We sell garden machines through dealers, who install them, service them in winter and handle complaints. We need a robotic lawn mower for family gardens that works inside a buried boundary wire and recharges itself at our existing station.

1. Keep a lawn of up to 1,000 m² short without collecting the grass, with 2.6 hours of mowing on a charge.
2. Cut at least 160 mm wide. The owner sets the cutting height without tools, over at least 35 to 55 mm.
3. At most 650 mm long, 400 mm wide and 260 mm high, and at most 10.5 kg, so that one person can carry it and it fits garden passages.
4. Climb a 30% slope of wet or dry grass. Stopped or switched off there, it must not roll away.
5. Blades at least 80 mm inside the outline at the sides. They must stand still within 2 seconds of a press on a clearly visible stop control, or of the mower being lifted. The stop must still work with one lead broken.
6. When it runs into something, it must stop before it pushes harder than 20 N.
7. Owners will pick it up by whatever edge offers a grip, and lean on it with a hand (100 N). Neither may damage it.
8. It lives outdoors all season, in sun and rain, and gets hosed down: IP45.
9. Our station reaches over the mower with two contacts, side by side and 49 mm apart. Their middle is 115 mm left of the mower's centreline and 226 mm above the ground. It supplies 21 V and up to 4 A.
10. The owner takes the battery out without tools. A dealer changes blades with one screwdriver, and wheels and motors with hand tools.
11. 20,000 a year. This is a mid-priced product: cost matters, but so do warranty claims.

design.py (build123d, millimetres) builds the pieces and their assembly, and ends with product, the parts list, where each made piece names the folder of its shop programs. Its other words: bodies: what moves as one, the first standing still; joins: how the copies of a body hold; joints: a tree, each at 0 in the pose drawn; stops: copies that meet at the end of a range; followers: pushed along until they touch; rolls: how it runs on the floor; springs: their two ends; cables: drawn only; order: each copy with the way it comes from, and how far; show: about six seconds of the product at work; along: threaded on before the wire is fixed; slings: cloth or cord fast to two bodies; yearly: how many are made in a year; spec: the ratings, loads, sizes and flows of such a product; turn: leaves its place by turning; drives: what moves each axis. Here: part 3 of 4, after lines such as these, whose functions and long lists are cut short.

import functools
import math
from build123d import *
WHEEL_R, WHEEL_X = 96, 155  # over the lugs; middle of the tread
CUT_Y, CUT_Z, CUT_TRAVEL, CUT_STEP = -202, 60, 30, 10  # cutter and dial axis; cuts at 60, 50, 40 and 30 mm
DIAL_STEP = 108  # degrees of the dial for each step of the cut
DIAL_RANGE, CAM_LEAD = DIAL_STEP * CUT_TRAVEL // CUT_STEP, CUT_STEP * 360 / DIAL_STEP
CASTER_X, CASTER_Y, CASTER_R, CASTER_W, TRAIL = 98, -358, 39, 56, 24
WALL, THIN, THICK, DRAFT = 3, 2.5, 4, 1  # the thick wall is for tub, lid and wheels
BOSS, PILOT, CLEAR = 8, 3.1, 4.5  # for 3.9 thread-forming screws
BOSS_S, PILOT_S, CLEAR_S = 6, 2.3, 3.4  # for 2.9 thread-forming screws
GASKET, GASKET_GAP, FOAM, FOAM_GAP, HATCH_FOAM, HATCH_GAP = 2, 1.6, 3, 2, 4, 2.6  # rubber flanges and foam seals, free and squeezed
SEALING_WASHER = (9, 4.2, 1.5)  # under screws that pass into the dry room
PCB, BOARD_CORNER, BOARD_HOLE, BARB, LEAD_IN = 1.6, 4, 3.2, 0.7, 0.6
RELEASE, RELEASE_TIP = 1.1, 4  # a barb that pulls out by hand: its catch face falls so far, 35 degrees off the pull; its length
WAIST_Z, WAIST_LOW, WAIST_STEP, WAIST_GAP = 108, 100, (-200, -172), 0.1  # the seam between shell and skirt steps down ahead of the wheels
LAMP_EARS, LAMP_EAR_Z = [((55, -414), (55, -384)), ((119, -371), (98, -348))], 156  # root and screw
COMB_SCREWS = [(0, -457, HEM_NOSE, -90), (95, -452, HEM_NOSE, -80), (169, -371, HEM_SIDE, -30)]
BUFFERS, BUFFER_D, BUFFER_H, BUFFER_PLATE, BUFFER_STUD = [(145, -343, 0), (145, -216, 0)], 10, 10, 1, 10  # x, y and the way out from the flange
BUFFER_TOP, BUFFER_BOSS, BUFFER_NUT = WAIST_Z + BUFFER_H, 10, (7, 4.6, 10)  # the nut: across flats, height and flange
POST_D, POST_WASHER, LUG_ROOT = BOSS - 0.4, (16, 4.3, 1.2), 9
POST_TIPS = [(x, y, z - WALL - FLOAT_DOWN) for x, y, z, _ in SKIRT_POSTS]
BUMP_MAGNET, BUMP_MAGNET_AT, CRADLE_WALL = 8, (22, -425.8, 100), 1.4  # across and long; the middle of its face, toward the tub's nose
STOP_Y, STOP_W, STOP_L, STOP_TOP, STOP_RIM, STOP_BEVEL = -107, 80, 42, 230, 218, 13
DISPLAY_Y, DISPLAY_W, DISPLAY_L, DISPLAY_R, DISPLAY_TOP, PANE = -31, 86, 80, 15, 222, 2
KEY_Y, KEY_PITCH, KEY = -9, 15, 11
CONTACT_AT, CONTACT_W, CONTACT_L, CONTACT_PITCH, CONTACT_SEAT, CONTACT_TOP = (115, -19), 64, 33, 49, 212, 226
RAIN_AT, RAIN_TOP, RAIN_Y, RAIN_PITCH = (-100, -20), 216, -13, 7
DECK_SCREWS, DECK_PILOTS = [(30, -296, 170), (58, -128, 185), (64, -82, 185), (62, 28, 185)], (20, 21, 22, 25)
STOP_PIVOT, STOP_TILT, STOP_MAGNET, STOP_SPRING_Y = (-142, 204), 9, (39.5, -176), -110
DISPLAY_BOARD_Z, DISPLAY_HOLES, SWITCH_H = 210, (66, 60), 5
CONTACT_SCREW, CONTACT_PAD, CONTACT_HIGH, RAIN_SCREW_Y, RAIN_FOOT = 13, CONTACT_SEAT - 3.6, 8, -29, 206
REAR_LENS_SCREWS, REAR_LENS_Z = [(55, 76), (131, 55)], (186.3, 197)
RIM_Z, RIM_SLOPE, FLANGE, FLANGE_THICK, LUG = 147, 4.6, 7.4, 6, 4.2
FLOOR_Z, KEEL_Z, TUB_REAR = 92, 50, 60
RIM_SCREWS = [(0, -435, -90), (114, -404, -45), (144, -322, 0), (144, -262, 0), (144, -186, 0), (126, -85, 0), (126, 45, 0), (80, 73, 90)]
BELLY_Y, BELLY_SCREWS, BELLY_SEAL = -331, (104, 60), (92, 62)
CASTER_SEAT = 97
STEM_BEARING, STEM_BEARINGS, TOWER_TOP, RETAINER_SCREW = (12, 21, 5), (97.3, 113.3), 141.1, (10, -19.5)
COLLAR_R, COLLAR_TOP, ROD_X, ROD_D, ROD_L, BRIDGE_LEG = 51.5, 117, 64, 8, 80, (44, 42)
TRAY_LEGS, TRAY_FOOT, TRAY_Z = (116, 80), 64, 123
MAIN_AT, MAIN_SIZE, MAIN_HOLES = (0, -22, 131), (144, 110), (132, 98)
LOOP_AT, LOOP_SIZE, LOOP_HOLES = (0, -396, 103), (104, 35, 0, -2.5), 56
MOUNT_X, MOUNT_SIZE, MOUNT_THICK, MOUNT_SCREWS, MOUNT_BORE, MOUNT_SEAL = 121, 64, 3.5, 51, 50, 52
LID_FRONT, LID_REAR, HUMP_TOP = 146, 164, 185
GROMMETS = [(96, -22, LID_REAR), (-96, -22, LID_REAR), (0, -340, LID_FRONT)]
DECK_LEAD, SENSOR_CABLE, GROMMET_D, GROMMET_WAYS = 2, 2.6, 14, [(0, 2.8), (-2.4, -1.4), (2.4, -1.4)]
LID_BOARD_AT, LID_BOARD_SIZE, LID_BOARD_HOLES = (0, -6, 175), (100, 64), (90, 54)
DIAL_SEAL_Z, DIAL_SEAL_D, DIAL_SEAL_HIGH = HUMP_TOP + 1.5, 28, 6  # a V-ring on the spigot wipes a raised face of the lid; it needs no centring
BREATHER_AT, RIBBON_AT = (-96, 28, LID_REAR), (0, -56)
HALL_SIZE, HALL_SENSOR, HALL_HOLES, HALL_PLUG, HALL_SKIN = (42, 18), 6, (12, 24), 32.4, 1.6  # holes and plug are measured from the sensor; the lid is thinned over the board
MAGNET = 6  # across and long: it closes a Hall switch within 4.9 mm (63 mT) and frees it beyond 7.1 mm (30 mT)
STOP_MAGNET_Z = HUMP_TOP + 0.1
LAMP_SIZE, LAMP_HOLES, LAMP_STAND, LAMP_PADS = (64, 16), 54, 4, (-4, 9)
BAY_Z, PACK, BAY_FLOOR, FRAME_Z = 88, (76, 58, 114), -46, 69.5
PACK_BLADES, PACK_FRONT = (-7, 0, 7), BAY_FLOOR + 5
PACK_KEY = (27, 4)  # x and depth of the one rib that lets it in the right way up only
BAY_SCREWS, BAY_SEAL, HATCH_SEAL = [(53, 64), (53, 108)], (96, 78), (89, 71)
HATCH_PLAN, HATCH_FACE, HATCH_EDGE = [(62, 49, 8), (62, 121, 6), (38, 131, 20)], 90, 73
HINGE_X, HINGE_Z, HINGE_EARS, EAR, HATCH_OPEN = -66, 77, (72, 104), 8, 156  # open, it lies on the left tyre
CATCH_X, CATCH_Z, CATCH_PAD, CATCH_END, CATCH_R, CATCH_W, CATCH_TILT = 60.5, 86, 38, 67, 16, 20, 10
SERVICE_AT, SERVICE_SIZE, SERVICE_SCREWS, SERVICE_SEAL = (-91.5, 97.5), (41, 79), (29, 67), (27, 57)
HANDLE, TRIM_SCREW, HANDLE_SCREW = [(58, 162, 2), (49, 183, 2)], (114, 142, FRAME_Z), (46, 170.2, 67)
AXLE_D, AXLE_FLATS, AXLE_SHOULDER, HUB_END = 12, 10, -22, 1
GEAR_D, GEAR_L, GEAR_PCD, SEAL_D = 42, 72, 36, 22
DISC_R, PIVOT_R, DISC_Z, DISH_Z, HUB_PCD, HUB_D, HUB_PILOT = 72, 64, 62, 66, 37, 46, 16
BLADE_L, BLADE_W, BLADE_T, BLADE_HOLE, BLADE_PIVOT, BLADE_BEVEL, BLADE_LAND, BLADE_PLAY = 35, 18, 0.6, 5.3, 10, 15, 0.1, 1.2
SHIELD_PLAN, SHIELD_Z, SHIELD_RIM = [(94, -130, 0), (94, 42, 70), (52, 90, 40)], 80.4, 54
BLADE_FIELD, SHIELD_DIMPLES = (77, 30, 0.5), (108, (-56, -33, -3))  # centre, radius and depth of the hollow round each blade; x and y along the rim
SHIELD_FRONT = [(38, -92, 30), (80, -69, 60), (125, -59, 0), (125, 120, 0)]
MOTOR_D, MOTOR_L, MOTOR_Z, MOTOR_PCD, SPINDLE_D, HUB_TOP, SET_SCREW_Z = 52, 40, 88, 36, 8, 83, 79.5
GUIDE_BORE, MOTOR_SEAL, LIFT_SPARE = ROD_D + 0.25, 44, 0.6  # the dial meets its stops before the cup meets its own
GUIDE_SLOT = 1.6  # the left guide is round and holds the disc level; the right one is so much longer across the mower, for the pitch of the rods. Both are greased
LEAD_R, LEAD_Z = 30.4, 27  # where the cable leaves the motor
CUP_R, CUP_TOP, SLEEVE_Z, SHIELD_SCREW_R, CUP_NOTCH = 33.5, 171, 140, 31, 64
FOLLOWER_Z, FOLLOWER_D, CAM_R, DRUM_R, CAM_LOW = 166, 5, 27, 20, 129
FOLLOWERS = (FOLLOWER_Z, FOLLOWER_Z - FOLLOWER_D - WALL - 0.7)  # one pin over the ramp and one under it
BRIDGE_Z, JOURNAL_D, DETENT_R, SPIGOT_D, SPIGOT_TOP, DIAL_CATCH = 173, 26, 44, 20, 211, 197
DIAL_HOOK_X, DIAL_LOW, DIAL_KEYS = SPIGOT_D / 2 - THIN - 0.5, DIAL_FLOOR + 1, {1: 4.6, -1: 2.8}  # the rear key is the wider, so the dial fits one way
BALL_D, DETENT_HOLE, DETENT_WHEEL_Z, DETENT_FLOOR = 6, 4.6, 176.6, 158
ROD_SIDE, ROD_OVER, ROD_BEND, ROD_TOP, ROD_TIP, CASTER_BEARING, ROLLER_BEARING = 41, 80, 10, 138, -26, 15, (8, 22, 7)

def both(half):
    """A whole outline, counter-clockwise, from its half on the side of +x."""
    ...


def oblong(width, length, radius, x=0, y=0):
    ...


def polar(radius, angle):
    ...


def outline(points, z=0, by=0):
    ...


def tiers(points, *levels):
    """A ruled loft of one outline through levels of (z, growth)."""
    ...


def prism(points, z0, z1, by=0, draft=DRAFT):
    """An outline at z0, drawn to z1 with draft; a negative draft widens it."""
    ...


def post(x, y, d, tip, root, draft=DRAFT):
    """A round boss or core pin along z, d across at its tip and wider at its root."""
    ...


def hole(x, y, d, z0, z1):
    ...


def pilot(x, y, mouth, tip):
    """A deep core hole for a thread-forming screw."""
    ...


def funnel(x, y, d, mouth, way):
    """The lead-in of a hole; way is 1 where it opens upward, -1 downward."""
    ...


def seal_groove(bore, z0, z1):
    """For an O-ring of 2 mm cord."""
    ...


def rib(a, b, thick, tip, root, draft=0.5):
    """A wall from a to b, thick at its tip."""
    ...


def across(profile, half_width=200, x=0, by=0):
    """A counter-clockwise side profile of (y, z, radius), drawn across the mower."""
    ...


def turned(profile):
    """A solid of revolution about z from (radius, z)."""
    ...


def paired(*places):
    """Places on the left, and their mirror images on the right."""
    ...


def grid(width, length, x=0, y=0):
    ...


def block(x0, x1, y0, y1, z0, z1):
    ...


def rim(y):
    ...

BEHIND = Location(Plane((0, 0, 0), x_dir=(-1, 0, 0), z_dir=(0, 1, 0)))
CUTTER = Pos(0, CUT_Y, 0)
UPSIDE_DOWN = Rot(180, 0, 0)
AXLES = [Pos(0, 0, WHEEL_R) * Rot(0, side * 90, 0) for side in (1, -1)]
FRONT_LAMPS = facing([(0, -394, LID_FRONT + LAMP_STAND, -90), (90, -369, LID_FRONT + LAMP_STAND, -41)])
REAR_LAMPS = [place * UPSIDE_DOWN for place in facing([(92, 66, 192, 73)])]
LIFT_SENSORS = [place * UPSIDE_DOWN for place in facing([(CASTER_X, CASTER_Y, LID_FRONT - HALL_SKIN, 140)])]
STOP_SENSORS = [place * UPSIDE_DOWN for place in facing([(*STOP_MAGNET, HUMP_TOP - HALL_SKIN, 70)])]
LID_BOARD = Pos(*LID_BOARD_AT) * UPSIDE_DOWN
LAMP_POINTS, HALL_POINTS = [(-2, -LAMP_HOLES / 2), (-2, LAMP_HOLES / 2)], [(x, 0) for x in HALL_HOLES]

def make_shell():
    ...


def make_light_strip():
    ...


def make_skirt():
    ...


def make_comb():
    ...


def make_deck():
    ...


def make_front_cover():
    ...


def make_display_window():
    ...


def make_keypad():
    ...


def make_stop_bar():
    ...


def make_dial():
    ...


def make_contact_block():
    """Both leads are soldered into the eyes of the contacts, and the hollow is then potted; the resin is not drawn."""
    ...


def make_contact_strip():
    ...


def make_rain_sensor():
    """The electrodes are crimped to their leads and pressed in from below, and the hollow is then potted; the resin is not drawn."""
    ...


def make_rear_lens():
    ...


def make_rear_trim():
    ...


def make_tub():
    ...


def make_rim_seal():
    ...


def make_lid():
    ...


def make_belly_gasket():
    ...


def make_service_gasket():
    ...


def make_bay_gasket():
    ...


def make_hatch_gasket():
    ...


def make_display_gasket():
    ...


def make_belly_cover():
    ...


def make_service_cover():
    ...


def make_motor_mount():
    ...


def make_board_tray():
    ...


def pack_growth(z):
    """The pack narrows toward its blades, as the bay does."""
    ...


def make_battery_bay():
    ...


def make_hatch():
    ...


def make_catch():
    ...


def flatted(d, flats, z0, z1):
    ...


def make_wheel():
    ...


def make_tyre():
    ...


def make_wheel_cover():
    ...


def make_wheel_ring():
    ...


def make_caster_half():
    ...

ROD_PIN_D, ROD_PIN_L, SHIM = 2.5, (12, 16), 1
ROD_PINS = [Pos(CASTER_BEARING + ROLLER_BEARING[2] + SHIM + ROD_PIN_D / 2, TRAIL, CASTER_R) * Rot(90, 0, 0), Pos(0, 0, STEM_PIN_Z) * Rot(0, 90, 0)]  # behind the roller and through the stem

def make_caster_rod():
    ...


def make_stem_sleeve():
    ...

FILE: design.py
def make_stem_retainer():
    x, y = RETAINER_SCREW
    with BuildPart() as retainer:
        with BuildSketch():
            add(Face(outline(both([(x + 5.5, y - 5.5, 5), (x + 5.5, 15, 14)]))))
            Circle(STEM_BEARING[1] / 2 - 1.4, mode=Mode.SUBTRACT)
            with Locations(*paired(RETAINER_SCREW)):
                Circle(CLEAR / 2, mode=Mode.SUBTRACT)
        extrude(amount=WALL)
    return retainer.part


# ---------------------------------------------------------------- cutter; the pieces stand on its axis at their true height
def make_cutting_disc():
    section = [(HUB_PILOT / 2 + 0.1, DISH_Z), (28, DISH_Z), (43, DISC_Z), (DISC_R, DISC_Z), (DISC_R - 0.1, DISC_Z + 6), (DISC_R - 2, DISC_Z + 6), (DISC_R - 2.1, DISC_Z + WALL), (43.5, DISC_Z + WALL), (26, DISH_Z + THICK), (HUB_PILOT / 2 + 0.1, DISH_Z + THICK)]
    seat = CUT_Z + BLADE_PLAY
    with BuildPart() as disc:
        add([turned(section), turned([(HUB_PILOT / 2 + 0.1, DISH_Z), (HUB_PILOT / 2 + 0.4, DISH_Z - 1), (10, DISH_Z - 1), (10.6, DISH_Z)])])
        with PolarLocations(BLADE_FIELD[0], 3, 90):
            add(post(0, 0, 2 * BLADE_FIELD[1], DISC_Z + BLADE_FIELD[2], DISC_Z - 1, 20), mode=Mode.SUBTRACT)
        with PolarLocations(PIVOT_R, 3, 90):
            add([post(0, 0, 13, seat, DISC_Z + 1, 20), post(0, 0, 10, seat + 10, DISC_Z + 1)])
        with PolarLocations(PIVOT_R, 3, 90):
            add([hole(0, 0, 4.94, seat - 1, seat + 6), hole(0, 0, 4.3, seat, seat + 8.5)], mode=Mode.SUBTRACT)
        with Locations((0, 0, 75)):
            with PolarLocations(PIVOT_R, 3, 30):
                Hole(3.25, 20)
            with PolarLocations(HUB_PCD / 2, 3, 90):
                Hole(CLEAR / 2, 20)
    return disc.part


HUB_Z, HUB_FLANGE, HUB_NOSE, HUB_NECK, HUB_CHAMFER = DISH_Z + THICK, 6, DISH_Z, 20, 0.5


def make_hub():
    with BuildPart() as hub:
        with BuildSketch(Plane.XZ):
            Polygon((SPINDLE_D / 2, HUB_NOSE), (HUB_PILOT / 2, HUB_NOSE), (HUB_PILOT / 2, HUB_Z), (HUB_D / 2, HUB_Z), (HUB_D / 2, HUB_Z + HUB_FLANGE), (HUB_NECK / 2, HUB_Z + HUB_FLANGE), (HUB_NECK / 2, HUB_TOP), (SPINDLE_D / 2, HUB_TOP), align=None)
        revolve(axis=Axis.Z)
        rims = hub.edges().filter_by(GeomType.CIRCLE).group_by(Axis.Z)
        chamfer([rims[0].sort_by(SortBy.RADIUS)[-1], *rims[-1]], HUB_CHAMFER)
        with Locations((0, 0, HUB_TOP)), PolarLocations(HUB_PCD / 2, 3, 90):
            Hole(2, 20)  # M4
        with Locations(Plane.YZ.offset(HUB_NECK / 2)), Locations((0, SET_SCREW_Z)):
            Hole(2, 8)  # M4, for the set screw on the shaft's flat
    return hub.part


def make_blade():
    half = BLADE_W / 2
    run = (BLADE_T - BLADE_LAND) / math.tan(math.radians(BLADE_BEVEL))
    with BuildPart() as blade:
        with BuildSketch():
            with Locations((BLADE_L / 2 - BLADE_PIVOT, 0)):
                RectangleRounded(BLADE_L, BLADE_W, 0.5)
            Circle(BLADE_HOLE / 2, mode=Mode.SUBTRACT)
        extrude(amount=BLADE_T)
        with BuildSketch(Plane.YZ):
            Polygon((-half, BLADE_T), (-half, BLADE_T - BLADE_LAND), (run - half, 0), (half - run, 0), (half, BLADE_T - BLADE_LAND), (half, BLADE_T), align=None)
        extrude(amount=BLADE_L, both=True, mode=Mode.INTERSECT)
    return blade.part


def make_shield():
    plan, top = both(SHIELD_PLAN), SHIELD_Z + WALL
    with BuildPart() as shield:
        add(tiers(plan, (SHIELD_RIM, 16), (SHIELD_RIM + THIN, 15.9), (SHIELD_RIM + 4, 13.4), (top, 2.2)))
        add(tiers(plan, (SHIELD_RIM - 1, 12.2), (SHIELD_Z, 0)), mode=Mode.SUBTRACT)
        add(prism(both(SHIELD_FRONT), SHIELD_RIM - 2, top + 1), mode=Mode.INTERSECT)
        add([post(x, y, 2, SHIELD_RIM + 0.6, SHIELD_RIM - 1, 5) for x, in paired(SHIELD_DIMPLES[:1]) for y in SHIELD_DIMPLES[1]], mode=Mode.SUBTRACT)
        with PolarLocations(SHIELD_SCREW_R, 4, 45):  # collars that set the squeeze of the bellows
            add(post(0, 0, 7, top + GASKET_GAP, top - 1))
        with Locations((0, 0, top + 2)):
            Hole(HUB_D / 2 + 1.5, 10)
            with PolarLocations(SHIELD_SCREW_R, 4, 45):
                Hole(CLEAR / 2, 10)
    return shield.part


# Seven flanks of 40 Shore A rubber: 85 mm of wall for the 64 mm between the flanges at the lowest cut
BELLOWS_FOOT, BELLOWS_RADII, BELLOWS_FLANKS, BELLOWS_WALL = SHIELD_Z + WALL, (38.6, 50.6), 7, 1


def bellows_fold(outer):
    """The zigzag of the bellows' outer or inner face, from the foot upward."""
    rise, points = (COLLAR_TOP - BELLOWS_FOOT - 5) / BELLOWS_FLANKS, []
    for k in range(BELLOWS_FLANKS + 1):
        convex = k % 2 == outer
        radius, half = BELLOWS_RADII[k % 2] + (0 if convex else BELLOWS_WALL if outer else -BELLOWS_WALL), 0.5 + BELLOWS_WALL * convex
        points += [(radius, BELLOWS_FOOT + 3 + k * rise + dz) for dz in (-half, half)]
    return points[1:-1]


def bellows_outside():
    return [(BELLOWS_RADII[0] + BELLOWS_WALL, BELLOWS_FOOT), *bellows_fold(True), (BELLOWS_RADII[1], COLLAR_TOP), (COLLAR_R + 4, COLLAR_TOP), (COLLAR_R + 4, COLLAR_TOP + GASKET)]


def make_bellows():
    foot, seat = BELLOWS_FOOT, BELLOWS_FOOT + GASKET_GAP
    bead = [(36.5, seat), (36.2, foot + GASKET), (35.1, foot + GASKET), (34.8, seat)]  # seals outside the screws
    section = [(25.5, foot), *bellows_outside(), (BELLOWS_RADII[1] - BELLOWS_WALL, COLLAR_TOP + GASKET), *bellows_fold(False)[::-1], (BELLOWS_RADII[0], seat), *bead, (25.5, seat)]
    with BuildPart() as bellows:
        add(turned(section))
        with Locations((0, 0, foot + 3)), PolarLocations(SHIELD_SCREW_R, 4, 45):
            Hole(3.6, 4)
    return bellows.part


def make_bellows_ring():
    with BuildPart() as ring:
        with BuildSketch(Plane.XY.offset(COLLAR_TOP + GASKET_GAP)):
            Circle(COLLAR_R + 4.5)
            for x, y in grid(2 * BRIDGE_LEG[0], 2 * BRIDGE_LEG[1]):
                SlotCenterPoint((x * 0.93, y * 0.93), (x, y), 13)
            Circle(46, mode=Mode.SUBTRACT)
            with GridLocations(2 * BRIDGE_LEG[0], 2 * BRIDGE_LEG[1], 2, 2):
                Circle(CLEAR / 2, mode=Mode.SUBTRACT)
        extrude(amount=WALL)
        top = COLLAR_TOP + GASKET_GAP + WALL
        add(turned([(51, top), (53.5, top), (53.4, top + 6), (51.1, top + 6)]))  # keeps it flat between the screws
    return ring.part


@functools.cache
def motor_cup_body():
    floor, arm = MOTOR_Z - WALL, SLEEVE_Z + 19
    screws = [polar(SHIELD_SCREW_R, a) for a in (45, 135, 225, 315)]
    with BuildPart() as cup:
        add([post(0, 0, 2 * (CUP_R + WALL), floor, CUP_TOP, 0.5), *(post(x, 0, 13.4, SLEEVE_Z, CUP_TOP, 0.5) for x, in paired((ROD_X,)))])
        add([rib((-ROD_X + 2, y), (ROD_X - 2, y), 2.2, arm, CUP_TOP) for y in (-4.4, 4.4)] + [prism(oblong(10, 14, 0, 0, CUP_R + 5.5), CUP_TOP, FOLLOWERS[1] - 4.5)])
        add(post(0, 0, 2 * CUP_R, MOTOR_Z, CUP_TOP + 1, 0.5), mode=Mode.SUBTRACT)
        add([post(x, y, BOSS - 0.4, floor + 12.5, MOTOR_Z - 1) for x, y in screws])
        notch = Rot(0, 0, CUP_NOTCH) * prism(oblong(12, 9, 0, CUP_R + 2), CUP_TOP - 14, CUP_TOP + 1, draft=-3)
        holes = [hole(0, 0, 22.2, 80, 90), *(hole(*polar(MOTOR_PCD / 2, a), CLEAR, 80, 90) for a in (0, 90, 180, 270)), *(pilot(x, y, floor - 1, floor + 10) for x, y in screws)]
        guides = [hole(ROD_X, 0, GUIDE_BORE, SLEEVE_Z - 1, CUP_TOP + 1), funnel(ROD_X, 0, GUIDE_BORE, SLEEVE_Z, -1)]
        guides += [tiers(oblong(GUIDE_BORE + GUIDE_SLOT, GUIDE_BORE, 4, -ROD_X), (SLEEVE_Z - 0.1, LEAD_IN + 0.1), (SLEEVE_Z + LEAD_IN, 0), (CUP_TOP + 1, 0))]
        add([notch, seal_groove(MOTOR_SEAL, MOTOR_Z - 1.5, MOTOR_Z + 1), *holes, *guides], mode=Mode.SUBTRACT)
    return cup.part


def follower_holes(length=30):
    return [Solid.make_cylinder(FOLLOWER_D / 2 - 0.03, length, Plane((0, CUP_R - 3, z), z_dir=(0, 1, 0))) for z in FOLLOWERS]


def make_motor_cup():
    with BuildPart() as cup:
        add(motor_cup_body())
        add(follower_holes(), mode=Mode.SUBTRACT)
    return cup.part


def cam_band(inner, outer, top, bottom, start, end):
    """A band that falls with the cam's lead, counter-clockwise from the follower; top and bottom are measured from the ramp."""
    ramp = FOLLOWER_Z - FOLLOWER_D / 2 - 0.1
    section = lambda a: Wire.make_polygon([(*polar(r, 90 + a), ramp - a * CAM_LEAD / 360 + dz) for r, dz in ((inner, bottom), (outer, bottom), (outer, top), (inner, top))])
    return Solid.make_loft([section(start + (end - start) * k / 29) for k in range(30)])


def make_lift_cam():
    top = BRIDGE_Z - 0.3
    with BuildPart() as cam:
        add(post(0, 0, 2 * DRUM_R - 1.2, top, CAM_LOW, 0.8))
        add([post(0, 0, 2 * (DRUM_R - THIN) - 1.2, top - WALL, CAM_LOW - 1, 0.8), cam_band(15, 23, -2, -37.5, -13, DIAL_RANGE + 8)], mode=Mode.SUBTRACT)
        add(cam_band(DRUM_R - 1.4, CAM_R, 0, -WALL, -11, DIAL_RANGE + 11))
        with Locations((0, 0, top)):
            Hole(CLEAR / 2, WALL)
            with Locations((9, 0), (-7, 5.7)):
                Hole(1.85, WALL)
    return cam.part


def make_lift_bridge():
    top, foot, rod_end = BRIDGE_Z + WALL, COLLAR_TOP + GASKET_GAP + WALL, FLOOR_Z + WALL + ROD_L + 0.5
    legs = grid(2 * BRIDGE_LEG[0], 2 * BRIDGE_LEG[1])
    with BuildPart() as bridge:
        add([prism(both([(50, -53, 10), (ROD_X + 9, 0, 18), (50, 53, 10)]), top, BRIDGE_Z), *(post(x, y, 13.2, foot, BRIDGE_Z + 1) for x, y in legs)])
        add([post(0, -DETENT_R, 10.4, DETENT_FLOOR - THIN, BRIDGE_Z + 1, 0.5), *(post(x, 0, 13, tip, BRIDGE_Z + 1) for x, in paired((ROD_X,)) for tip in (CUP_TOP + LIFT_SPARE, top + 1.5))])
        add(prism([(*polar(r, a), 0) for r, a in ((52, -12), (55.5, -12), (55.5, 12), (52, 12))], top - 1, top + 3))  # the dial's stop
        wells = [solid for x, y in legs for solid in (post(x, y, 8.6, foot + WALL, top + 1), hole(x, y, CLEAR, foot - 1, foot + 4))]
        holes = [hole(0, 0, JOURNAL_D + 0.3, 170, 180), post(0, -DETENT_R, BALL_D + 0.1, DETENT_FLOOR, 180, 0.55), hole(ROD_X, 0, ROD_D + 0.2, 170, rod_end)]
        lead_ins = [funnel(0, 0, JOURNAL_D + 0.3, top, 1), *(funnel(x, 0, ROD_D + 0.2, CUP_TOP + LIFT_SPARE, -1) for x, in paired((ROD_X,)))]
        add([*wells, *holes, *lead_ins], mode=Mode.SUBTRACT)
        with BuildSketch(Plane.XY.offset(170)):  # the far rod stands in a slot
            with Locations((-ROD_X, 0)):
                SlotCenterToCenter(1.2, ROD_D + 0.2)
        extrude(amount=rod_end - 170, mode=Mode.SUBTRACT)
    return bridge.part


@functools.cache
def detent_wheel_body():
    foot, seat, top, r = BRIDGE_Z - 0.3, BRIDGE_Z + WALL + 0.05, DETENT_WHEEL_Z + THIN, SPIGOT_D / 2
    section = [(0, foot), (3.9, foot), (4, DETENT_WHEEL_Z), (JOURNAL_D / 2 - THIN - 0.1, DETENT_WHEEL_Z), (JOURNAL_D / 2 - THIN, foot), (JOURNAL_D / 2 - 0.4, foot), (JOURNAL_D / 2, foot + 0.4), (JOURNAL_D / 2, seat), (17, seat), (17.2, DETENT_WHEEL_Z)]
    section += [(DETENT_R + 5, DETENT_WHEEL_Z), (DETENT_R + 5, top), (r + 0.1, top), (r - 0.2, SPIGOT_TOP - 1), (r - 0.6, SPIGOT_TOP), (r - THIN + 0.2, SPIGOT_TOP), (r - THIN - 0.2, top), (4, top), (3.8, foot + 12.5), (0, foot + 12.5)]
    with BuildPart() as wheel:
        add([turned(section), *(post(x, y, 3.5, foot - THIN, DETENT_WHEEL_Z + 1) for x, y in ((9, 0), (-7, 5.7)))])
        add(prism([(*polar(radius, a), 0) for radius, a in ((47, -23.8), (55, -23.8), (55, -12.2), (47, -12.2))], DETENT_WHEEL_Z, top - 0.5, draft=0))
        keys_at = {0: 6.6, 90: DIAL_KEYS[1], 180: 6.6, 270: DIAL_KEYS[-1]}
        notches = [Rot(0, 0, a) * prism(oblong(6, width + 0.3, 0, 9), DIAL_LOW - 0.2, SPIGOT_TOP + 1, draft=-1) for a, width in keys_at.items()]
        clicks = [hole(*polar(DETENT_R, k * DIAL_STEP - 90), DETENT_HOLE, 175, 181) for k in range(CUT_TRAVEL // CUT_STEP + 1)]
        add([*notches, *clicks, pilot(0, 0, foot - 1, foot + 10.7)], mode=Mode.SUBTRACT)
    return wheel.part


def dial_windows(reach=30):
    return [Rot(0, 0, a) * block(6, reach, -3, 3, DIAL_CATCH - RELEASE_TIP, DIAL_CATCH) for a in (0, 180)]


def make_detent_wheel():
    with BuildPart() as wheel:
        add(detent_wheel_body())
        add(dial_windows(), mode=Mode.SUBTRACT)
    return wheel.part


BALL_Z = DETENT_WHEEL_Z - math.sqrt(BALL_D**2 - DETENT_HOLE**2) / 2 - 0.02
SPRINGS = {  # wire, outer diameter, active coils, free length, fitted length
    "detent": (0.7, 5.8, 8, 17.4, round(BALL_Z - 2.05 - DETENT_FLOOR, 2)),
    "stop": (0.8, 10.6, 5, 28, STOP_PIVOT[1] - HUMP_TOP),
    "catch": (0.5, 6.2, 4, 14, 10),
}


def coil(wire, outer, _coils, _free, fitted):
    with BuildPart() as spring:
        with BuildSketch():
            Circle(outer / 2)
            Circle(outer / 2 - wire, mode=Mode.SUBTRACT)
        extrude(amount=fitted)
    return spring.part


def make_detent_spring():
    return coil(*SPRINGS["detent"])


def make_stop_spring():
    return coil(*SPRINGS["stop"])


def make_catch_spring():
    return coil(*SPRINGS["catch"])


# ---------------------------------------------------------------- circuit boards, all
BOARDS = {  # outline as (width, length, x and y of its middle), and screw holes
    "main": ((*MAIN_SIZE, 0, 0), grid(*MAIN_HOLES)),
    "lid": ((*LID_BOARD_SIZE, 0, 0), grid(*LID_BOARD_HOLES)),
    "display": ((DISPLAY_HOLES[0] + 8, DISPLAY_HOLES[1] + 8, 0, 0), grid(*DISPLAY_HOLES)),
    "loop": (LOOP_SIZE, paired((LOOP_HOLES / 2, 0))),
    "hall": ((*HALL_SIZE, HALL_SIZE[0] / 2 - HALL_SENSOR, 0), HALL_POINTS),
    "lamp": ((*LAMP_SIZE[::-1], 0, 0), LAMP_POINTS),
}


def bare_board(size, holes):
    with BuildPart() as board:
        with BuildSketch():
            with Locations(size[2:]):
                RectangleRounded(*size[:2], BOARD_CORNER)
            with Locations(*holes):
                Circle(BOARD_HOLE / 2, mode=Mode.SUBTRACT)
        extrude(amount=PCB)
    return board.part


def make_main_board():
    return bare_board(*BOARDS["main"])


def make_lid_board():
    return bare_board(*BOARDS["lid"])


def make_display_board():
    return bare_board(*BOARDS["display"])


def make_loop_board():
    return bare_board(*BOARDS["loop"])


def make_hall_board():
    return bare_board(*BOARDS["hall"])


def make_lamp_board():
    return bare_board(*BOARDS["lamp"])


# ---------------------------------------------------------------- bought parts
def cross_recess(top, span, deep):
    return [Solid.make_loft([outline(oblong(w, l, 0), top + 0.1), outline(oblong(min(w, 0.4 * span), min(l, 0.4 * span), 0), top - deep)]) for w, l in ((span, 0.22 * span), (0.22 * span, span))]


def pan_screw(d, length, head, high, point):
    with BuildPart() as screw:
        add(turned([(0, -length), (0.1 * d if point > d / 2 else 0.39 * d, -length), (d / 2, point - length), (d / 2, 0), (head / 2, 0), (head / 2, 0.5 * high), (0.32 * head, high), (0, high)]))
        add(cross_recess(high, 0.55 * head, 0.65 * high), mode=Mode.SUBTRACT)
    return screw.part


def tapping(d, length):
    return pan_screw(d, length, 1.9 * d, 0.83 * d, 0.8 * d)


def machine_screw(length):
    return pan_screw(4, length, 8, 3.1, 0.5)


def ring(outer, bore, high):
    with BuildPart() as part:
        with BuildSketch():
            Circle(outer / 2)
            if bore:
                Circle(bore / 2, mode=Mode.SUBTRACT)
        extrude(amount=high)
    return part.part


def pin(d, length, head=(0, 0)):
    """With a chamfer at each free end; a head stands on its upper end."""
    r, c = d / 2, min(d / 8, LEAD_IN)
    top = [(r, length), (head[0] / 2, length), (head[0] / 2, length + head[1]), (0, length + head[1])] if head[0] else [(r, length - c), (r - c, length), (0, length)]
    with BuildPart() as part:
        add(turned([(0, 0), (r - c, 0), (r, c), *top]))
    return part.part


def make_electrode():
    with BuildPart() as electrode:
        add(pin(2.5, 12))
        add(hole(0, 0, 1.4, 0, 2.5), mode=Mode.SUBTRACT)  # crimp barrel
    return electrode.part


def bearing_rings(bore, outer, width):
    """The outer and the inner ring of a ball bearing; its balls and cage are drawn as a ridge on the inner one."""
    split, ridge, side = bore / 2 + (outer - bore) / 6, bore / 2 + (outer - bore) * 0.3, width * 0.27
    seam = lambda gap: [(split + gap, 0), (split + gap, side - gap), (ridge + gap, side - gap), (ridge + gap, width - side + gap), (split + gap, width - side + gap), (split + gap, width)]
    with BuildPart() as outer_ring:
        add(turned([*seam(0.02), (outer / 2, width), (outer / 2, 0)]))
    with BuildPart() as inner_ring:
        add(turned([*seam(-0.02), (bore / 2, width), (bore / 2, 0)]))
    return outer_ring.part, inner_ring.part


def make_blade_screw():
    with BuildPart() as screw:
        add(turned([(0, -6), (1.6, -6), (2, -5.6), (2, 0), (2.5, 0), (2.5, BLADE_PLAY), (4.5, BLADE_PLAY), (4.5, BLADE_PLAY + 1), (3, BLADE_PLAY + 2.4), (0, BLADE_PLAY + 2.4)]))
        add(cross_recess(BLADE_PLAY + 2.4, 4.8, 2), mode=Mode.SUBTRACT)
    return screw.part


def make_insert():
    with BuildPart() as insert:
        add(turned([(2, 0), (2.5, 0), (2.5, -6), (2, -6)]))
    return insert.part


def make_set_screw():
    with BuildPart() as screw:
        add(turned([(0, -6), (1.3, -6), (2, -5.3), (2, 0), (0, 0)]))
        with BuildSketch():
            RegularPolygon(1, 6, major_radius=False)
        extrude(amount=-2.5, mode=Mode.SUBTRACT)
    return screw.part

def make_wheel_nut():
    with BuildPart() as nut:
        with BuildSketch():
            RegularPolygon(6.5, 6, major_radius=False)
        extrude(amount=6.8)
        add(turned([(0, 6.8), (6.1, 6.8), (5.2, 9.2), (0, 9.2)]))
        Hole(4, 20)
    return nut.part


def make_buffer_plate():
    """One steel end of a rubber buffer, with its stud."""
    with BuildPart() as plate:
        add([hole(0, 0, BUFFER_D - 0.6, 0, BUFFER_PLATE), turned([(0, -BUFFER_STUD), (1.5, -BUFFER_STUD), (2, 0.5 - BUFFER_STUD), (2, 0), (0, 0)])])
    return plate.part


def make_buffer_nut():
    flats, high, flange = BUFFER_NUT
    with BuildPart() as nut:
        with BuildSketch():
            RegularPolygon(flats / 2, 6, major_radius=False)
        extrude(amount=high)
        add(turned([(0, 0), (flange / 2, 0), (flange / 2, 0.8), (flats / 2 - 0.2, 1.5), (0, 1.5)]))
        Hole(2, 2 * high)
    return nut.part


def o_ring(bore):
    with BuildPart() as seal:
        Torus(bore / 2 + 1, 1)
    return seal.part


def make_ball():
    with BuildPart() as ball:
        Sphere(BALL_D / 2)
    return ball.part


def lip_seal(shaft, outer):
    with BuildPart() as seal:
        add(turned([(outer / 2, 0), (outer / 2, 7), (shaft / 2 + 0.4, 7), (shaft / 2, 2), (shaft / 2 + 1.6, 1), (shaft / 2 + 1.8, 5.5), (outer / 2 - 1.5, 5.5), (outer / 2 - 1.5, 0)]))
    return seal.part


def make_v_ring():
    """It is stretched over the spigot, and its lip is drawn 0.6 into the face that it wipes."""
    r, outer = SPIGOT_D / 2 - 0.3, DIAL_SEAL_D / 2
    with BuildPart() as seal:
        add(turned([(r, DIAL_SEAL_HIGH), (r, 2.2), (outer - 0.5, -0.6), (outer, -0.1), (r + 1.8, 2.4), (outer, 2.6), (outer, DIAL_SEAL_HIGH)]))
    return seal.part


def make_push_ring():
    with BuildPart() as washer:
        add(turned([(3.925, 0), (6, 0), (7.5, 0.6), (7.5, 1), (5.6, 0.5), (3.925, 1.3)]))
    return washer.part


def grommet_for(ways):
    """A slit from each hole to the edge takes a lead with its plug on; the slits are drawn shut."""
    r = GROMMET_D / 2
    with BuildPart() as grommet:
        add(turned([(0, 2), (r + 1.5, 2), (r + 2.5, 0), (r, 0), (r, -THICK), (r + 0.8, -THICK), (r + 0.8, -THICK - 0.8), (r - 0.4, -THICK - 2.5), (0, -THICK - 2.5)]))
        add([hole(x, y, DECK_LEAD, -10, 3) for x, y in ways], mode=Mode.SUBTRACT)
    return grommet.part


def make_breather():
    with BuildPart() as vent:
        add(turned([(0, 7), (7, 7), (8, 6), (8, 0), (6, 0), (6, -9.4), (5.4, -10), (3.5, -10), (3.5, 4), (0, 4)]))
        with BuildSketch():
            RegularPolygon(8.5, 6, major_radius=False)
            Circle(6, mode=Mode.SUBTRACT)
        extrude(amount=3)
    return vent.part


def make_breather_nut():
    with BuildPart() as nut:
        with BuildSketch():
            RegularPolygon(8.5, 6, major_radius=False)
            Circle(6, mode=Mode.SUBTRACT)
        extrude(amount=5)
    return nut.part


def make_gearmotor():
    """Planetary gearbox, brushless motor and Hall board in one case; its face is z = 0."""
    r = GEAR_D / 2
    with BuildPart() as case:
        add(turned([(0, -GEAR_L), (r - 1.5, -GEAR_L), (r, 1.5 - GEAR_L), (r, -42), (r - 0.6, -42), (r - 0.6, -41), (r, -41), (r, -10), (r - 0.5, -10), (r - 0.5, -9.5), (r, -9.5), (r, 0), (SEAL_D / 2 - 0.25, 0), (SEAL_D / 2 - 0.25, 2), (0, 2)]))
        add(hole(0, 0, AXLE_D + 0.06, -24, 3), mode=Mode.SUBTRACT)
        with PolarLocations(GEAR_PCD / 2, 4):
            Hole(2, 8)
    return case.part


AXLE_NUT, AXLE_THREAD = WHEEL_X - MOUNT_X + HUB_END, 13  # the washer seats on the end of the flats, where the thread begins


def make_gearmotor_shaft():
    shoulder = WHEEL_X - MOUNT_X + AXLE_SHOULDER
    with BuildPart() as shaft:
        add([hole(0, 0, AXLE_D, -23.9, shoulder), flatted(AXLE_D, AXLE_FLATS, shoulder, AXLE_NUT), hole(0, 0, 8, AXLE_NUT, AXLE_NUT + AXLE_THREAD)])
        r = AXLE_D / 2  # tapers lead the wheel onto the flats, and the seal's lip over them
        taper = lambda z, deep, long: turned([(r - deep, z), (r + 0.1, z - long), (r + 1, z - long), (r + 1, z)])
        add([taper(AXLE_NUT, 1.1, 3), taper(shoulder, 0.3, 1) - flatted(2 * AXLE_D, AXLE_FLATS, 0, AXLE_NUT)], mode=Mode.SUBTRACT)
    return shaft.part


def make_cutter_motor():
    r = MOTOR_D / 2
    with BuildPart() as case:
        add(turned([(0, -2), (11, -2), (11, 0), (r, 0), (r, 8), (r - 0.6, 8), (r - 0.6, MOTOR_L - 8), (r, MOTOR_L - 8), (r, MOTOR_L - 2), (r - 2, MOTOR_L), (0, MOTOR_L)]))
        add(Rot(0, 0, CUP_NOTCH) * block(r - 2, LEAD_R + 2.4, -3.5, 3.5, LEAD_Z - 10, LEAD_Z))
        add([hole(0, 0, SPINDLE_D + 0.06, -3, MOTOR_L - 4), hole(0, 0, 26, 9, MOTOR_L - 9), *(hole(*polar(MOTOR_PCD / 2, a), 4, -1, 7) for a in (0, 90, 180, 270))], mode=Mode.SUBTRACT)
    return case.part


def make_cutter_rotor():
    tip = HUB_NOSE - MOTOR_Z
    with BuildPart() as rotor:
        add([hole(0, 0, SPINDLE_D - 0.02, tip, MOTOR_L - 4.5), hole(0, 0, 25, 9.2, MOTOR_L - 9.2)])
        add([block(SPINDLE_D / 2 - 0.5, 5, -4, 4, tip + 9.5, HUB_TOP - MOTOR_Z), hole(0, 0, 4, tip - 1, tip + 9)], mode=Mode.SUBTRACT)
    return rotor.part


def make_battery():
    (width, high, long), (key_x, key_deep) = PACK, PACK_KEY
    hold = [(4.5, long + 1, 0), (4.5, long - 3, 1), (2.5, long - 6, 1), (2.5, long - 16, 3), (20.5, long - 16, 3), (20.5, long + 1, 0)]
    with BuildPart() as pack:
        add(tiers(oblong(width, high, 5), *((z, pack_growth(PACK_FRONT + z) - chamfered) for z, chamfered in ((0, 2), (2, 0), (long - 4, 0), (long, 4)))))
        add([tiers(oblong(1.6, 9, 0, x), (-0.1, 1.1), (2, 0), (12, 0)) for x in PACK_BLADES], mode=Mode.SUBTRACT)
        add(block(key_x - 2.5, key_x + 2.5, high / 2 - key_deep - 1.6, high, -1, long + 1), mode=Mode.SUBTRACT)
        add([turn * across(hold, 22) for turn in (Rot(0, 0, 0), Rot(0, 0, 180))], mode=Mode.SUBTRACT)  # fingers pinch the undercut bar between them
    return pack.part


def make_battery_socket():
    with BuildPart() as socket:
        add([prism(oblong(40, 18, 3), 0, 2, draft=0), prism(oblong(24, 14, 2), 2, 5, draft=0), prism(oblong(19.6, 9.6, 2), 0, -6, draft=0), *(tiers(oblong(1, 8, 0, x), (5, 0), (15, 0), (16, -0.3)) for x in PACK_BLADES)])
        add([hole(x, 0, CLEAR_S, -1, 3) for x in (-16, 16)], mode=Mode.SUBTRACT)
    return socket.part


# ---------------------------------------------------------------- places
def upright(points, z=None):
    return [Pos(*p[:2], p[2] if z is None else z) for p in points]


def from_below(points, z=None):
    return [place * UPSIDE_DOWN for place in upright(points, z)]


def on_boards(places, points):
    return [place * Pos(*point, PCB) for place in places for point in points]


HERE = Location()
WHEELS, MOUNTS = [axle * Pos(0, 0, WHEEL_X) for axle in AXLES], [axle * Pos(0, 0, MOUNT_X) for axle in AXLES]
CASTERS = upright(paired((CASTER_X, CASTER_Y)), 0)
CASTER_HALVES = [caster * Pos(0, TRAIL, CASTER_R) * Rot(0, 90, 0) * turn for caster in CASTERS for turn in (HERE, UPSIDE_DOWN)]
BLADES = [CUTTER * Rot(0, 0, angle) * Pos(PIVOT_R, 0, CUT_Z) for angle in (90, 210, 330)]
BLADE_SEATS = [blade * Pos(0, 0, BLADE_PLAY) * UPSIDE_DOWN for blade in BLADES]
DECK_SEATS = from_below([(x, y, z - THICK) for x, y, z in paired(*DECK_SCREWS)])
GEARMOTOR_SEATS = [place * Pos(*polar(GEAR_PCD / 2, a), MOUNT_THICK) for place in MOUNTS for a in (0, 90, 180, 270)]
DETENT_AT = (0, CUT_Y - DETENT_R)
HINGE_PINS = [BEHIND * Pos(HINGE_X, y - side * 3, HINGE_Z) * Rot(-90 * side, 0, 0) for y, side in zip(HINGE_EARS, (-1, 1))]
CATCH_PINS = [BEHIND * Pos(CATCH_X, BAY_Z + side, CATCH_Z) * Rot(-90 * side, 0, 0) for side in (-1, 1)]

if __name__ == "__main__":
    screw, long_screw, small_screw, m4x8, m4x10 = tapping(3.9, 13), tapping(3.9, 16), tapping(2.9, 9.5), machine_screw(8), machine_screw(10)
    (outer_ring, inner_ring), (stem_outer, stem_inner), magnet = bearing_rings(*ROLLER_BEARING), bearing_rings(*STEM_BEARING), ring(MAGNET, 0, MAGNET)
    sealing_washer, shim, retainer = ring(*SEALING_WASHER), ring(12, 8.1, SHIM), make_stem_retainer()
    gearmotor, shaft, mount, wheel, tyre, wheel_ring, wheel_cover = make_gearmotor(), make_gearmotor_shaft(), make_motor_mount(), make_wheel(), make_tyre(), make_wheel_ring(), make_wheel_cover()
    caster_half, caster_rod, sleeve, blade, strip, hall_board, lamp_board = make_caster_half(), make_caster_rod(), make_stem_sleeve(), make_blade(), make_contact_strip(), make_hall_board(), make_lamp_board()
    assembly = Compound(
        children=[
            HERE * make_tub(),  # Tub-1
            HERE * make_rim_seal(),  # Rim seal-1
            HERE * make_lid(),  # Inner lid-1
            *[place * screw for place in from_below([(x, y, rim(y) - LUG) for x, y, _ in paired(*RIM_SCREWS)])],  # Rim screw
            *[place * grommet_for(GROMMET_WAYS) for place in upright(GROMMETS[:2])],  # Grommet
            Pos(*GROMMETS[2]) * grommet_for([(0, 0)]),  # Front grommet-1
            Pos(*BREATHER_AT) * make_breather(),  # Breather-1
            Pos(*BREATHER_AT) * UPSIDE_DOWN * Pos(0, 0, THICK) * make_breather_nut(),  # Breather nut-1
            Pos(0, BELLY_Y, FLOOR_Z) * make_belly_cover(),  # Underside cover-1
            Pos(0, BELLY_Y, FLOOR_Z + THIN) * make_belly_gasket(),  # Underside gasket-1
            *[place * screw for place in from_below(grid(*BELLY_SCREWS, 0, BELLY_Y), FLOOR_Z)],  # Underside screw
            BEHIND * Pos(*SERVICE_AT, FRAME_Z) * make_service_cover(),  # Service cover-1
            BEHIND * Pos(*SERVICE_AT, FRAME_Z - THIN - FOAM) * make_service_gasket(),  # Service gasket-1
            *[BEHIND * place * small_screw for place in upright(grid(*SERVICE_SCREWS, *SERVICE_AT), FRAME_Z)],  # Service screw
            HERE * make_deck(),  # Deck-1
            *[place * sealing_washer for place in DECK_SEATS],  # Deck washer
            *[place * Pos(0, 0, SEALING_WASHER[2]) * long_screw for place in DECK_SEATS],  # Deck screw
            HERE * make_front_cover(),  # Front cover-1
            HERE * make_shell(),  # Shell-1
            HERE * make_light_strip(),  # Light strip-1
            *[place * small_screw for place in from_below(paired(*(at for _, at in LAMP_EARS)), LAMP_EAR_Z)],  # Light strip screw
            HERE * make_skirt(),  # Skirt-1
            *[place * ring(*POST_WASHER) for place in from_below(paired(*POST_TIPS))],  # Skirt washer
            *[place * Pos(0, 0, POST_WASHER[2]) * screw for place in from_below(paired(*POST_TIPS))],  # Skirt screw
            *[place * make_insert() for place in from_below(paired(*BUFFERS), BUFFER_TOP)],  # Buffer insert
            *[place * make_buffer_plate() for place in from_below(paired(*BUFFERS), BUFFER_TOP)],  # Buffer upper plate
            *[place * ring(BUFFER_D, 0, BUFFER_H - 2 * BUFFER_PLATE) for place in upright(paired(*BUFFERS), WAIST_Z + BUFFER_PLATE)],  # Buffer rubber
            *[place * make_buffer_plate() for place in upright(paired(*BUFFERS), WAIST_Z)],  # Buffer lower plate
            *[place * make_buffer_nut() for place in from_below(paired(*BUFFERS), WAIST_Z - WALL)],  # Buffer nut
            Pos(*BUMP_MAGNET_AT) * Rot(90, 0, 0) * ring(BUMP_MAGNET, 0, BUMP_MAGNET),  # Bump magnet-1
            HERE * make_comb(),  # Comb-1
            *[place * tapping(2.9, 13) for place in from_below([(x, y, z - WALL) for x, y, z, _ in paired(*COMB_SCREWS)])],  # Comb screw
            HERE * make_rear_lens(),  # Rear lens-1
            *[place * small_screw for place in from_below(paired(*REAR_LENS_SCREWS), REAR_LENS_Z[1] - THIN)],  # Rear lens screw
            BEHIND * make_rear_trim(),  # Rear trim-1
            *[BEHIND * Pos(x, y, z + thick) * screw for at, thick in ((TRIM_SCREW, THIN), (HANDLE_SCREW, WALL)) for x, y, z in paired(at)],  # Trim screw
            Pos(0, DISPLAY_Y, DISPLAY_TOP - PANE) * make_display_window(),  # Display window-1
            Pos(0, KEY_Y, DISPLAY_TOP - PANE) * make_keypad(),  # Keypad-1
            Pos(0, DISPLAY_Y, HUMP_TOP) * make_display_gasket(),  # Display gasket-1
            Pos(0, DISPLAY_Y, DISPLAY_BOARD_Z - PCB) * make_display_board(),  # Display board-1
            *[place * small_screw for place in from_below(grid(*DISPLAY_HOLES, 0, DISPLAY_Y), DISPLAY_BOARD_Z - PCB)],  # Display screw
            Pos(0, STOP_Y, 0) * make_stop_bar(),  # Stop bar-1
            Pos(0, STOP_SPRING_Y, HUMP_TOP) * make_stop_spring(),  # Stop spring-1
            *[place * magnet for place in upright(paired(STOP_MAGNET), STOP_MAGNET_Z)],  # Stop magnet
            Pos(*CONTACT_AT, CONTACT_SEAT) * make_contact_block(),  # Contact block-1
            *[Pos(CONTACT_AT[0] + x, CONTACT_AT[1], CONTACT_TOP) * strip for x, in paired((CONTACT_PITCH / 2,))],  # Charging contact
            *[Pos(CONTACT_AT[0] + x, CONTACT_AT[1], CONTACT_PAD) * UPSIDE_DOWN * small_screw for x, in paired((CONTACT_SCREW,))],  # Contact screw
            Pos(RAIN_AT[0], RAIN_Y, RAIN_FOOT) * make_rain_sensor(),  # Rain sensor holder-1
            *[Pos(RAIN_AT[0] + x, RAIN_Y, RAIN_TOP - 10.5) * make_electrode() for x, in paired((RAIN_PITCH / 2,))],  # Rain electrode
            Pos(RAIN_AT[0], RAIN_SCREW_Y, RAIN_FOOT - THIN) * UPSIDE_DOWN * small_screw,  # Rain sensor screw-1
            HERE * make_board_tray(),  # Board tray-1
            *[place * screw for place in upright(grid(*TRAY_LEGS), TRAY_FOOT + WALL)],  # Tray screw
            Pos(*MAIN_AT) * make_main_board(),  # Main board-1
            *[place * small_screw for place in on_boards([Pos(*MAIN_AT)], grid(*MAIN_HOLES))],  # Main board screw
            LID_BOARD * make_lid_board(),  # Lid board-1
            *[place * small_screw for place in on_boards([LID_BOARD], grid(*LID_BOARD_HOLES))],  # Lid board screw
            Pos(*LOOP_AT) * make_loop_board(),  # Loop sensor board-1
            *[place * small_screw for place in on_boards([Pos(*LOOP_AT)], BOARDS["loop"][1])],  # Loop board screw
            *[place * hall_board for place in LIFT_SENSORS + STOP_SENSORS],  # Hall sensor board
            *[place * small_screw for place in on_boards(LIFT_SENSORS + STOP_SENSORS, HALL_POINTS)],  # Hall board screw
            *[place * lamp_board for place in FRONT_LAMPS + REAR_LAMPS],  # Lamp board
            *[place * small_screw for place in on_boards(FRONT_LAMPS + REAR_LAMPS, LAMP_POINTS)],  # Lamp board screw
            BEHIND * make_battery_bay(),  # Battery bay-1
            BEHIND * Pos(0, BAY_Z, FRAME_Z - FOAM) * make_bay_gasket(),  # Bay gasket-1
            *[BEHIND * place * screw for place in upright(paired(*BAY_SCREWS), FRAME_Z + WALL)],  # Bay screw
            BEHIND * Pos(0, BAY_Z, BAY_FLOOR) * make_battery_socket(),  # Battery socket-1
            *[BEHIND * Pos(x, BAY_Z, BAY_FLOOR + 2) * tapping(2.9, 8) for x in (-16, 16)],  # Socket screw
            BEHIND * Pos(0, BAY_Z, PACK_FRONT) * make_battery(),  # Battery pack-1
            BEHIND * Pos(0, BAY_Z, FRAME_Z + WALL) * make_hatch_gasket(),  # Hatch gasket-1
            BEHIND * make_hatch(),  # Battery hatch-1
            *[place * pin(3, 14) for place in HINGE_PINS],  # Hinge pin
            BEHIND * make_catch(),  # Hatch catch-1
            *[place * pin(2.5, 14) for place in CATCH_PINS],  # Catch pin
            BEHIND * Pos(CATCH_PAD, BAY_Z, HATCH_FACE - 12.5) * make_catch_spring(),  # Catch spring-1
            *[place * gearmotor for place in MOUNTS],  # Wheel gearmotor
            *[place * shaft for place in MOUNTS],  # Wheel gearmotor shaft
            *[place * mount for place in MOUNTS],  # Motor mount
            *[place * Pos(0, 0, 0.5) * o_ring(MOUNT_SEAL) for place in MOUNTS],  # Mount O-ring
            *[place * Pos(0, 0, 9) * UPSIDE_DOWN * lip_seal(AXLE_D, SEAL_D) for place in MOUNTS],  # Axle seal
            *[place * sealing_washer for place in GEARMOTOR_SEATS],  # Gearmotor washer
            *[place * Pos(0, 0, SEALING_WASHER[2]) * m4x10 for place in GEARMOTOR_SEATS],  # Gearmotor screw
            *[place * Pos(x, y, MOUNT_THICK) * screw for place in MOUNTS for x, y in grid(MOUNT_SCREWS, MOUNT_SCREWS)],  # Mount screw
            *[place * wheel for place in WHEELS],  # Wheel
            *[place * tyre for place in WHEELS],  # Tyre
            *[place * Pos(0, 0, HUB_END) * ring(16, 8.4, 1.6) for place in WHEELS],  # Wheel washer
            *[place * Pos(0, 0, HUB_END + 1.6) * make_wheel_nut() for place in WHEELS],  # Wheel nut
            *[place * Rot(0, 0, 180) * wheel_ring for place in WHEELS],  # Wheel ring
            *[place * Rot(0, 0, 180) * wheel_cover for place in WHEELS],  # Wheel cover
            *[caster * caster_rod for caster in CASTERS],  # Caster rod
            *[place * caster_half for place in CASTER_HALVES],  # Caster wheel half
            *[place * Pos(0, 0, CASTER_BEARING) * outer_ring for place in CASTER_HALVES],  # Caster bearing outer
            *[place * Pos(0, 0, CASTER_BEARING) * inner_ring for place in CASTER_HALVES],  # Caster bearing inner
            *[place * Pos(0, 0, CASTER_BEARING + ROLLER_BEARING[2]) * make_push_ring() for place in CASTER_HALVES[1::2]],  # Push-on ring
            *[place * Pos(0, 0, CASTER_BEARING + ROLLER_BEARING[2]) * shim for place in CASTER_HALVES[::2]],  # Roller shim
            *[caster * Pos(0, 0, z) * stem_outer for caster in CASTERS for z in STEM_BEARINGS],  # Stem bearing outer
            *[caster * Pos(0, 0, z) * stem_inner for caster in CASTERS for z in STEM_BEARINGS],  # Stem bearing inner
            *[caster * Pos(0, 0, STEM_BEARINGS[0] + STEM_BEARING[2]) * ring(14, 12.2, STEM_BEARINGS[1] - STEM_BEARINGS[0] - STEM_BEARING[2]) for caster in CASTERS],  # Stem spacer
            *[caster * sleeve for caster in CASTERS],  # Stem sleeve
            *[caster * ROD_PINS[0] * Pos(0, 0, -ROD_PIN_L[0] / 2) * ring(ROD_PIN_D, 1.5, ROD_PIN_L[0]) for caster in CASTERS],  # Roller pin
            *[caster * ROD_PINS[1] * Pos(0, 0, -ROD_PIN_L[1] / 2) * ring(ROD_PIN_D, 1.5, ROD_PIN_L[1]) for caster in CASTERS],  # Stem pin
            *[caster * Pos(0, 0, ROD_TOP - MAGNET) * magnet for caster in CASTERS],  # Lift magnet
            *[caster * Pos(0, 0, CASTER_SEAT - WALL) * retainer for caster in CASTERS],  # Stem retainer
            *[caster * place * screw for caster in CASTERS for place in from_below(paired(RETAINER_SCREW), CASTER_SEAT - WALL)],  # Retainer screw
            *[Pos(x, CUT_Y, FLOOR_Z + WALL) * pin(ROD_D, ROD_L) for x, in paired((ROD_X,))],  # Guide rod
            CUTTER * make_bellows(),  # Bellows-1
            CUTTER * make_bellows_ring(),  # Bellows ring-1
            CUTTER * make_lift_bridge(),  # Lift bridge-1
            *[place * long_screw for place in upright(grid(2 * BRIDGE_LEG[0], 2 * BRIDGE_LEG[1], 0, CUT_Y), COLLAR_TOP + GASKET_GAP + 2 * WALL)],  # Bridge screw
            CUTTER * make_lift_cam(),  # Lift cam-1
            CUTTER * make_detent_wheel(),  # Detent wheel-1
            CUTTER * Pos(0, 0, BRIDGE_Z - 0.3 - WALL) * UPSIDE_DOWN * screw,  # Cam screw-1
            Pos(*DETENT_AT, BALL_Z) * make_ball(),  # Detent ball-1
            Pos(*DETENT_AT, DETENT_FLOOR) * make_detent_spring(),  # Detent spring-1
            CUTTER * Pos(0, 0, DIAL_SEAL_Z) * make_v_ring(),  # Dial seal-1
            CUTTER * make_dial(),  # Height dial-1
            CUTTER * make_motor_cup(),  # Motor cup-1
            *[CUTTER * Pos(0, DRUM_R + 2, z) * Rot(-90, 0, 0) * pin(FOLLOWER_D, 24, (8, 1.5)) for z in FOLLOWERS],  # Follower pin
            CUTTER * Pos(0, 0, MOTOR_Z - 0.5) * o_ring(MOTOR_SEAL),  # Motor O-ring-1
            CUTTER * Pos(0, 0, MOTOR_Z) * make_cutter_motor(),  # Cutter motor-1
            CUTTER * Pos(0, 0, MOTOR_Z) * make_cutter_rotor(),  # Cutter motor rotor-1
            *[CUTTER * place * m4x8 for place in from_below([polar(MOTOR_PCD / 2, a) for a in (0, 90, 180, 270)], MOTOR_Z - WALL)],  # Cutter motor screw
            CUTTER * make_shield(),  # Cutter shield-1
            *[CUTTER * place * screw for place in from_below([polar(SHIELD_SCREW_R, a) for a in (45, 135, 225, 315)], SHIELD_Z)],  # Shield screw
            CUTTER * make_hub(),  # Disc hub-1
            CUTTER * Pos(SPINDLE_D / 2 + 5.5, 0, SET_SCREW_Z) * Rot(0, 90, 0) * make_set_screw(),  # Hub set screw-1
            CUTTER * Pos(0, 0, HUB_NOSE - 1) * ring(12, 4.3, 1),  # Hub washer-1
            CUTTER * Pos(0, 0, HUB_NOSE - 1) * UPSIDE_DOWN * m4x8,  # Hub screw-1
            CUTTER * make_cutting_disc(),  # Cutting disc-1
            *[CUTTER * place * m4x10 for place in from_below([polar(HUB_PCD / 2, a) for a in (90, 210, 330)], DISH_Z)],  # Disc screw
            *[place * make_insert() for place in BLADE_SEATS],  # Blade insert
            *[place * blade for place in BLADES],  # Blade
            *[place * make_blade_screw() for place in BLADE_SEATS],  # Blade screw
        ]
    )


# ---------------------------------------------------------------- the product
ORANGE, GREY, DARK, BLACK, RED = "#de4b06 plastic", "#4d5657 plastic", "#464b4f plastic", "#18191a plastic", "#d3261c plastic"
UP, DOWN, LEFT, RIGHT, REAR, FRONT = [0, 0, 1], [0, 0, -1], [1, 0, 0], [-1, 0, 0], [0, 1, 0], [0, -1, 0]
SIDES = [(1, "left", LEFT), (2, "right", RIGHT)]

MADE = {
    "Tub": ("ASA", DARK), "Inner lid": ("ASA", "#26282a plastic"), "Underside cover": ("ASA", DARK), "Service cover": ("ASA", DARK),
    "Deck": ("ASA", GREY), "Front cover": ("ASA", "#434b4e plastic"), "Shell": ("ASA", ORANGE), "Light strip": ("PC", "#dcdcd8 plastic"),
    "Skirt": ("ASA", DARK), "Comb": ("ASA", "#303336 plastic"), "Rear lens": ("PC", "#8a1420 plastic"), "Rear trim": ("ASA", GREY),
    "Display window": ("PC", "#1c1f1c plastic"), "Keypad": ("TPU", "#b4b6b0 rubber"), "Stop bar": ("ASA", RED), "Height dial": ("ASA", "#3f4547 plastic"),
    "Contact block": ("ASA", BLACK), "Charging contact": ("brass C260", "nickel"), "Rain sensor holder": ("ASA", BLACK),
    "Board tray": ("ABS V0", BLACK), "Battery bay": ("ASA", "#26282a plastic"), "Battery hatch": ("ASA", GREY), "Hatch catch": ("ASA", RED),
    "Motor mount": ("PA6-GF30", BLACK), "Wheel": ("PA6-GF30", BLACK), "Tyre": ("TPE", "#1e1e1f rubber"), "Wheel ring": ("ASA", "#9a9da0 plastic"), "Wheel cover": ("ASA", "#4f5355 plastic"),
    "Caster rod": ("stainless steel 304", "stainless steel"), "Caster wheel half": ("ASA", "#2c2e31 plastic"), "Stem sleeve": ("acetal (POM)", "white plastic"), "Stem retainer": ("PA6-GF30", BLACK),
    "Bellows": ("rubber EPDM", "black rubber"), "Bellows ring": ("PA6-GF30", BLACK), "Lift bridge": ("PA6-GF30", BLACK), "Lift cam": ("acetal (POM)", "white plastic"),
    "Detent wheel": ("acetal (POM)", "white plastic"), "Motor cup": ("PA6-GF30", BLACK), "Cutter shield": ("PP", BLACK), "Disc hub": ("aluminium 6061-T6", "black anodised aluminium"),
    "Cutting disc": ("PA6-GF30", BLACK), "Blade": ("stainless steel 420", "stainless steel"),
    **{f"{name} gasket": ("foam", "black foam") for name in ("Underside", "Service", "Bay", "Hatch", "Display")},  # closed-cell EPDM
    **{f"{name} spring": ("stainless steel 304", "stainless steel") for name in ("Detent", "Stop", "Catch")},
    **{f"{name} board": ("FR4", "green") for name in ("Main", "Lid", "Display", "Loop sensor", "Hall sensor", "Lamp")},
}
STANDARD = {
    "TAPPING 3.9x16": ["Bridge screw", "Deck screw"], "TAPPING 2.9x13": ["Comb screw"],
    "TAPPING 3.9x13": [f"{name} screw" for name in ("Rim", "Underside", "Retainer", "Skirt", "Trim", "Tray", "Bay", "Mount", "Cam", "Shield")],
    "TAPPING 2.9x9.5": [f"{name} screw" for name in ("Service", "Light strip", "Rear lens", "Display", "Contact", "Rain sensor", "Main board", "Lid board", "Loop board", "Hall board", "Lamp board")],
    "TAPPING 2.9x8": ["Socket screw"],
    "ISO7045 M4x10": ["Gearmotor screw", "Disc screw"], "ISO7045 M4x8": ["Cutter motor screw", "Hub screw"], "ISO4026 M4x6": ["Hub set screw"],  # all with pre-applied thread lock
    "ISO7089 M8": ["Wheel washer"], "ISO7040 M8": ["Wheel nut"], "INSERT M4x6": ["Blade insert", "Buffer insert"], "MAGNET 6x6": ["Stop magnet", "Lift magnet"], "MAGNET 8x8": ["Bump magnet"],
    "ORING 52x2": ["Mount O-ring"], "ORING 44x2": ["Motor O-ring"], "BALL 6": ["Detent ball"],
}
# Size and grams. The knurl stands 0.25 over the size where the pin sits in plastic; it is drawn plain
KNURLED_PINS = {"Rain electrode": ("2.5 x 12 with crimp barrel", 0.5), "Catch pin": ("2.5 x 14", 0.5), "Hinge pin": ("3 x 14", 0.8), "Follower pin": ("5 x 24 with head", 4.3)}
GEARMOTOR = "brushless planetary gear motor 42 mm, 18 V 20 W, 150:1, 35 rpm, 3 N m, with Hall sensor encoder"
BALL_BEARING = "sealed deep groove ball bearing {} x {} x {}, stainless".format
BUFFER = "rubber buffer mount 10 x 10 M4, two studs 10 mm, 55 shore a"
CUTTER_MOTOR = "brushless motor 52 mm, 18 V 60 W, 3200 rpm, 0.15 N m, with Hall sensor encoder, sealed ball bearings and shaft seal"


def unit(name, material, finish, grams, *threads):
    return {"bought": name, "material": material, "finish": finish, "grams": grams, **({"threads": list(threads)} if threads else {})}


def thread(male, d, pitch, start, end, at=(0, 0)):
    return {"male": male, "d": d, "pitch": pitch, "from": [*at, start], "to": [*at, end]}


def copies(name, first, last=None):
    """Name-1 to Name-first, or Name-first to Name-last."""
    return [f"{name}-{k}" for k in (range(first, last + 1) if last else range(1, first + 1))]


def of_side(k, each, *names):
    return [copy for name in names for copy in copies(name, (k - 1) * each + 1, k * each)]


def put(what, way=None, travel=25):
    return {"put": [what] if isinstance(what, str) else what, **({"from": way, "travel": travel} if way else {})}


def group(name, *steps):
    return {"group": name, "steps": list(steps)}


def seen_behind(x, y, z):
    return [-x, z, y]


def joint(name, kind, on, at, axis, **more):
    return {"name": name, "type": kind, "on": on, "moves": name, "at": list(at), "axis": axis, **more}
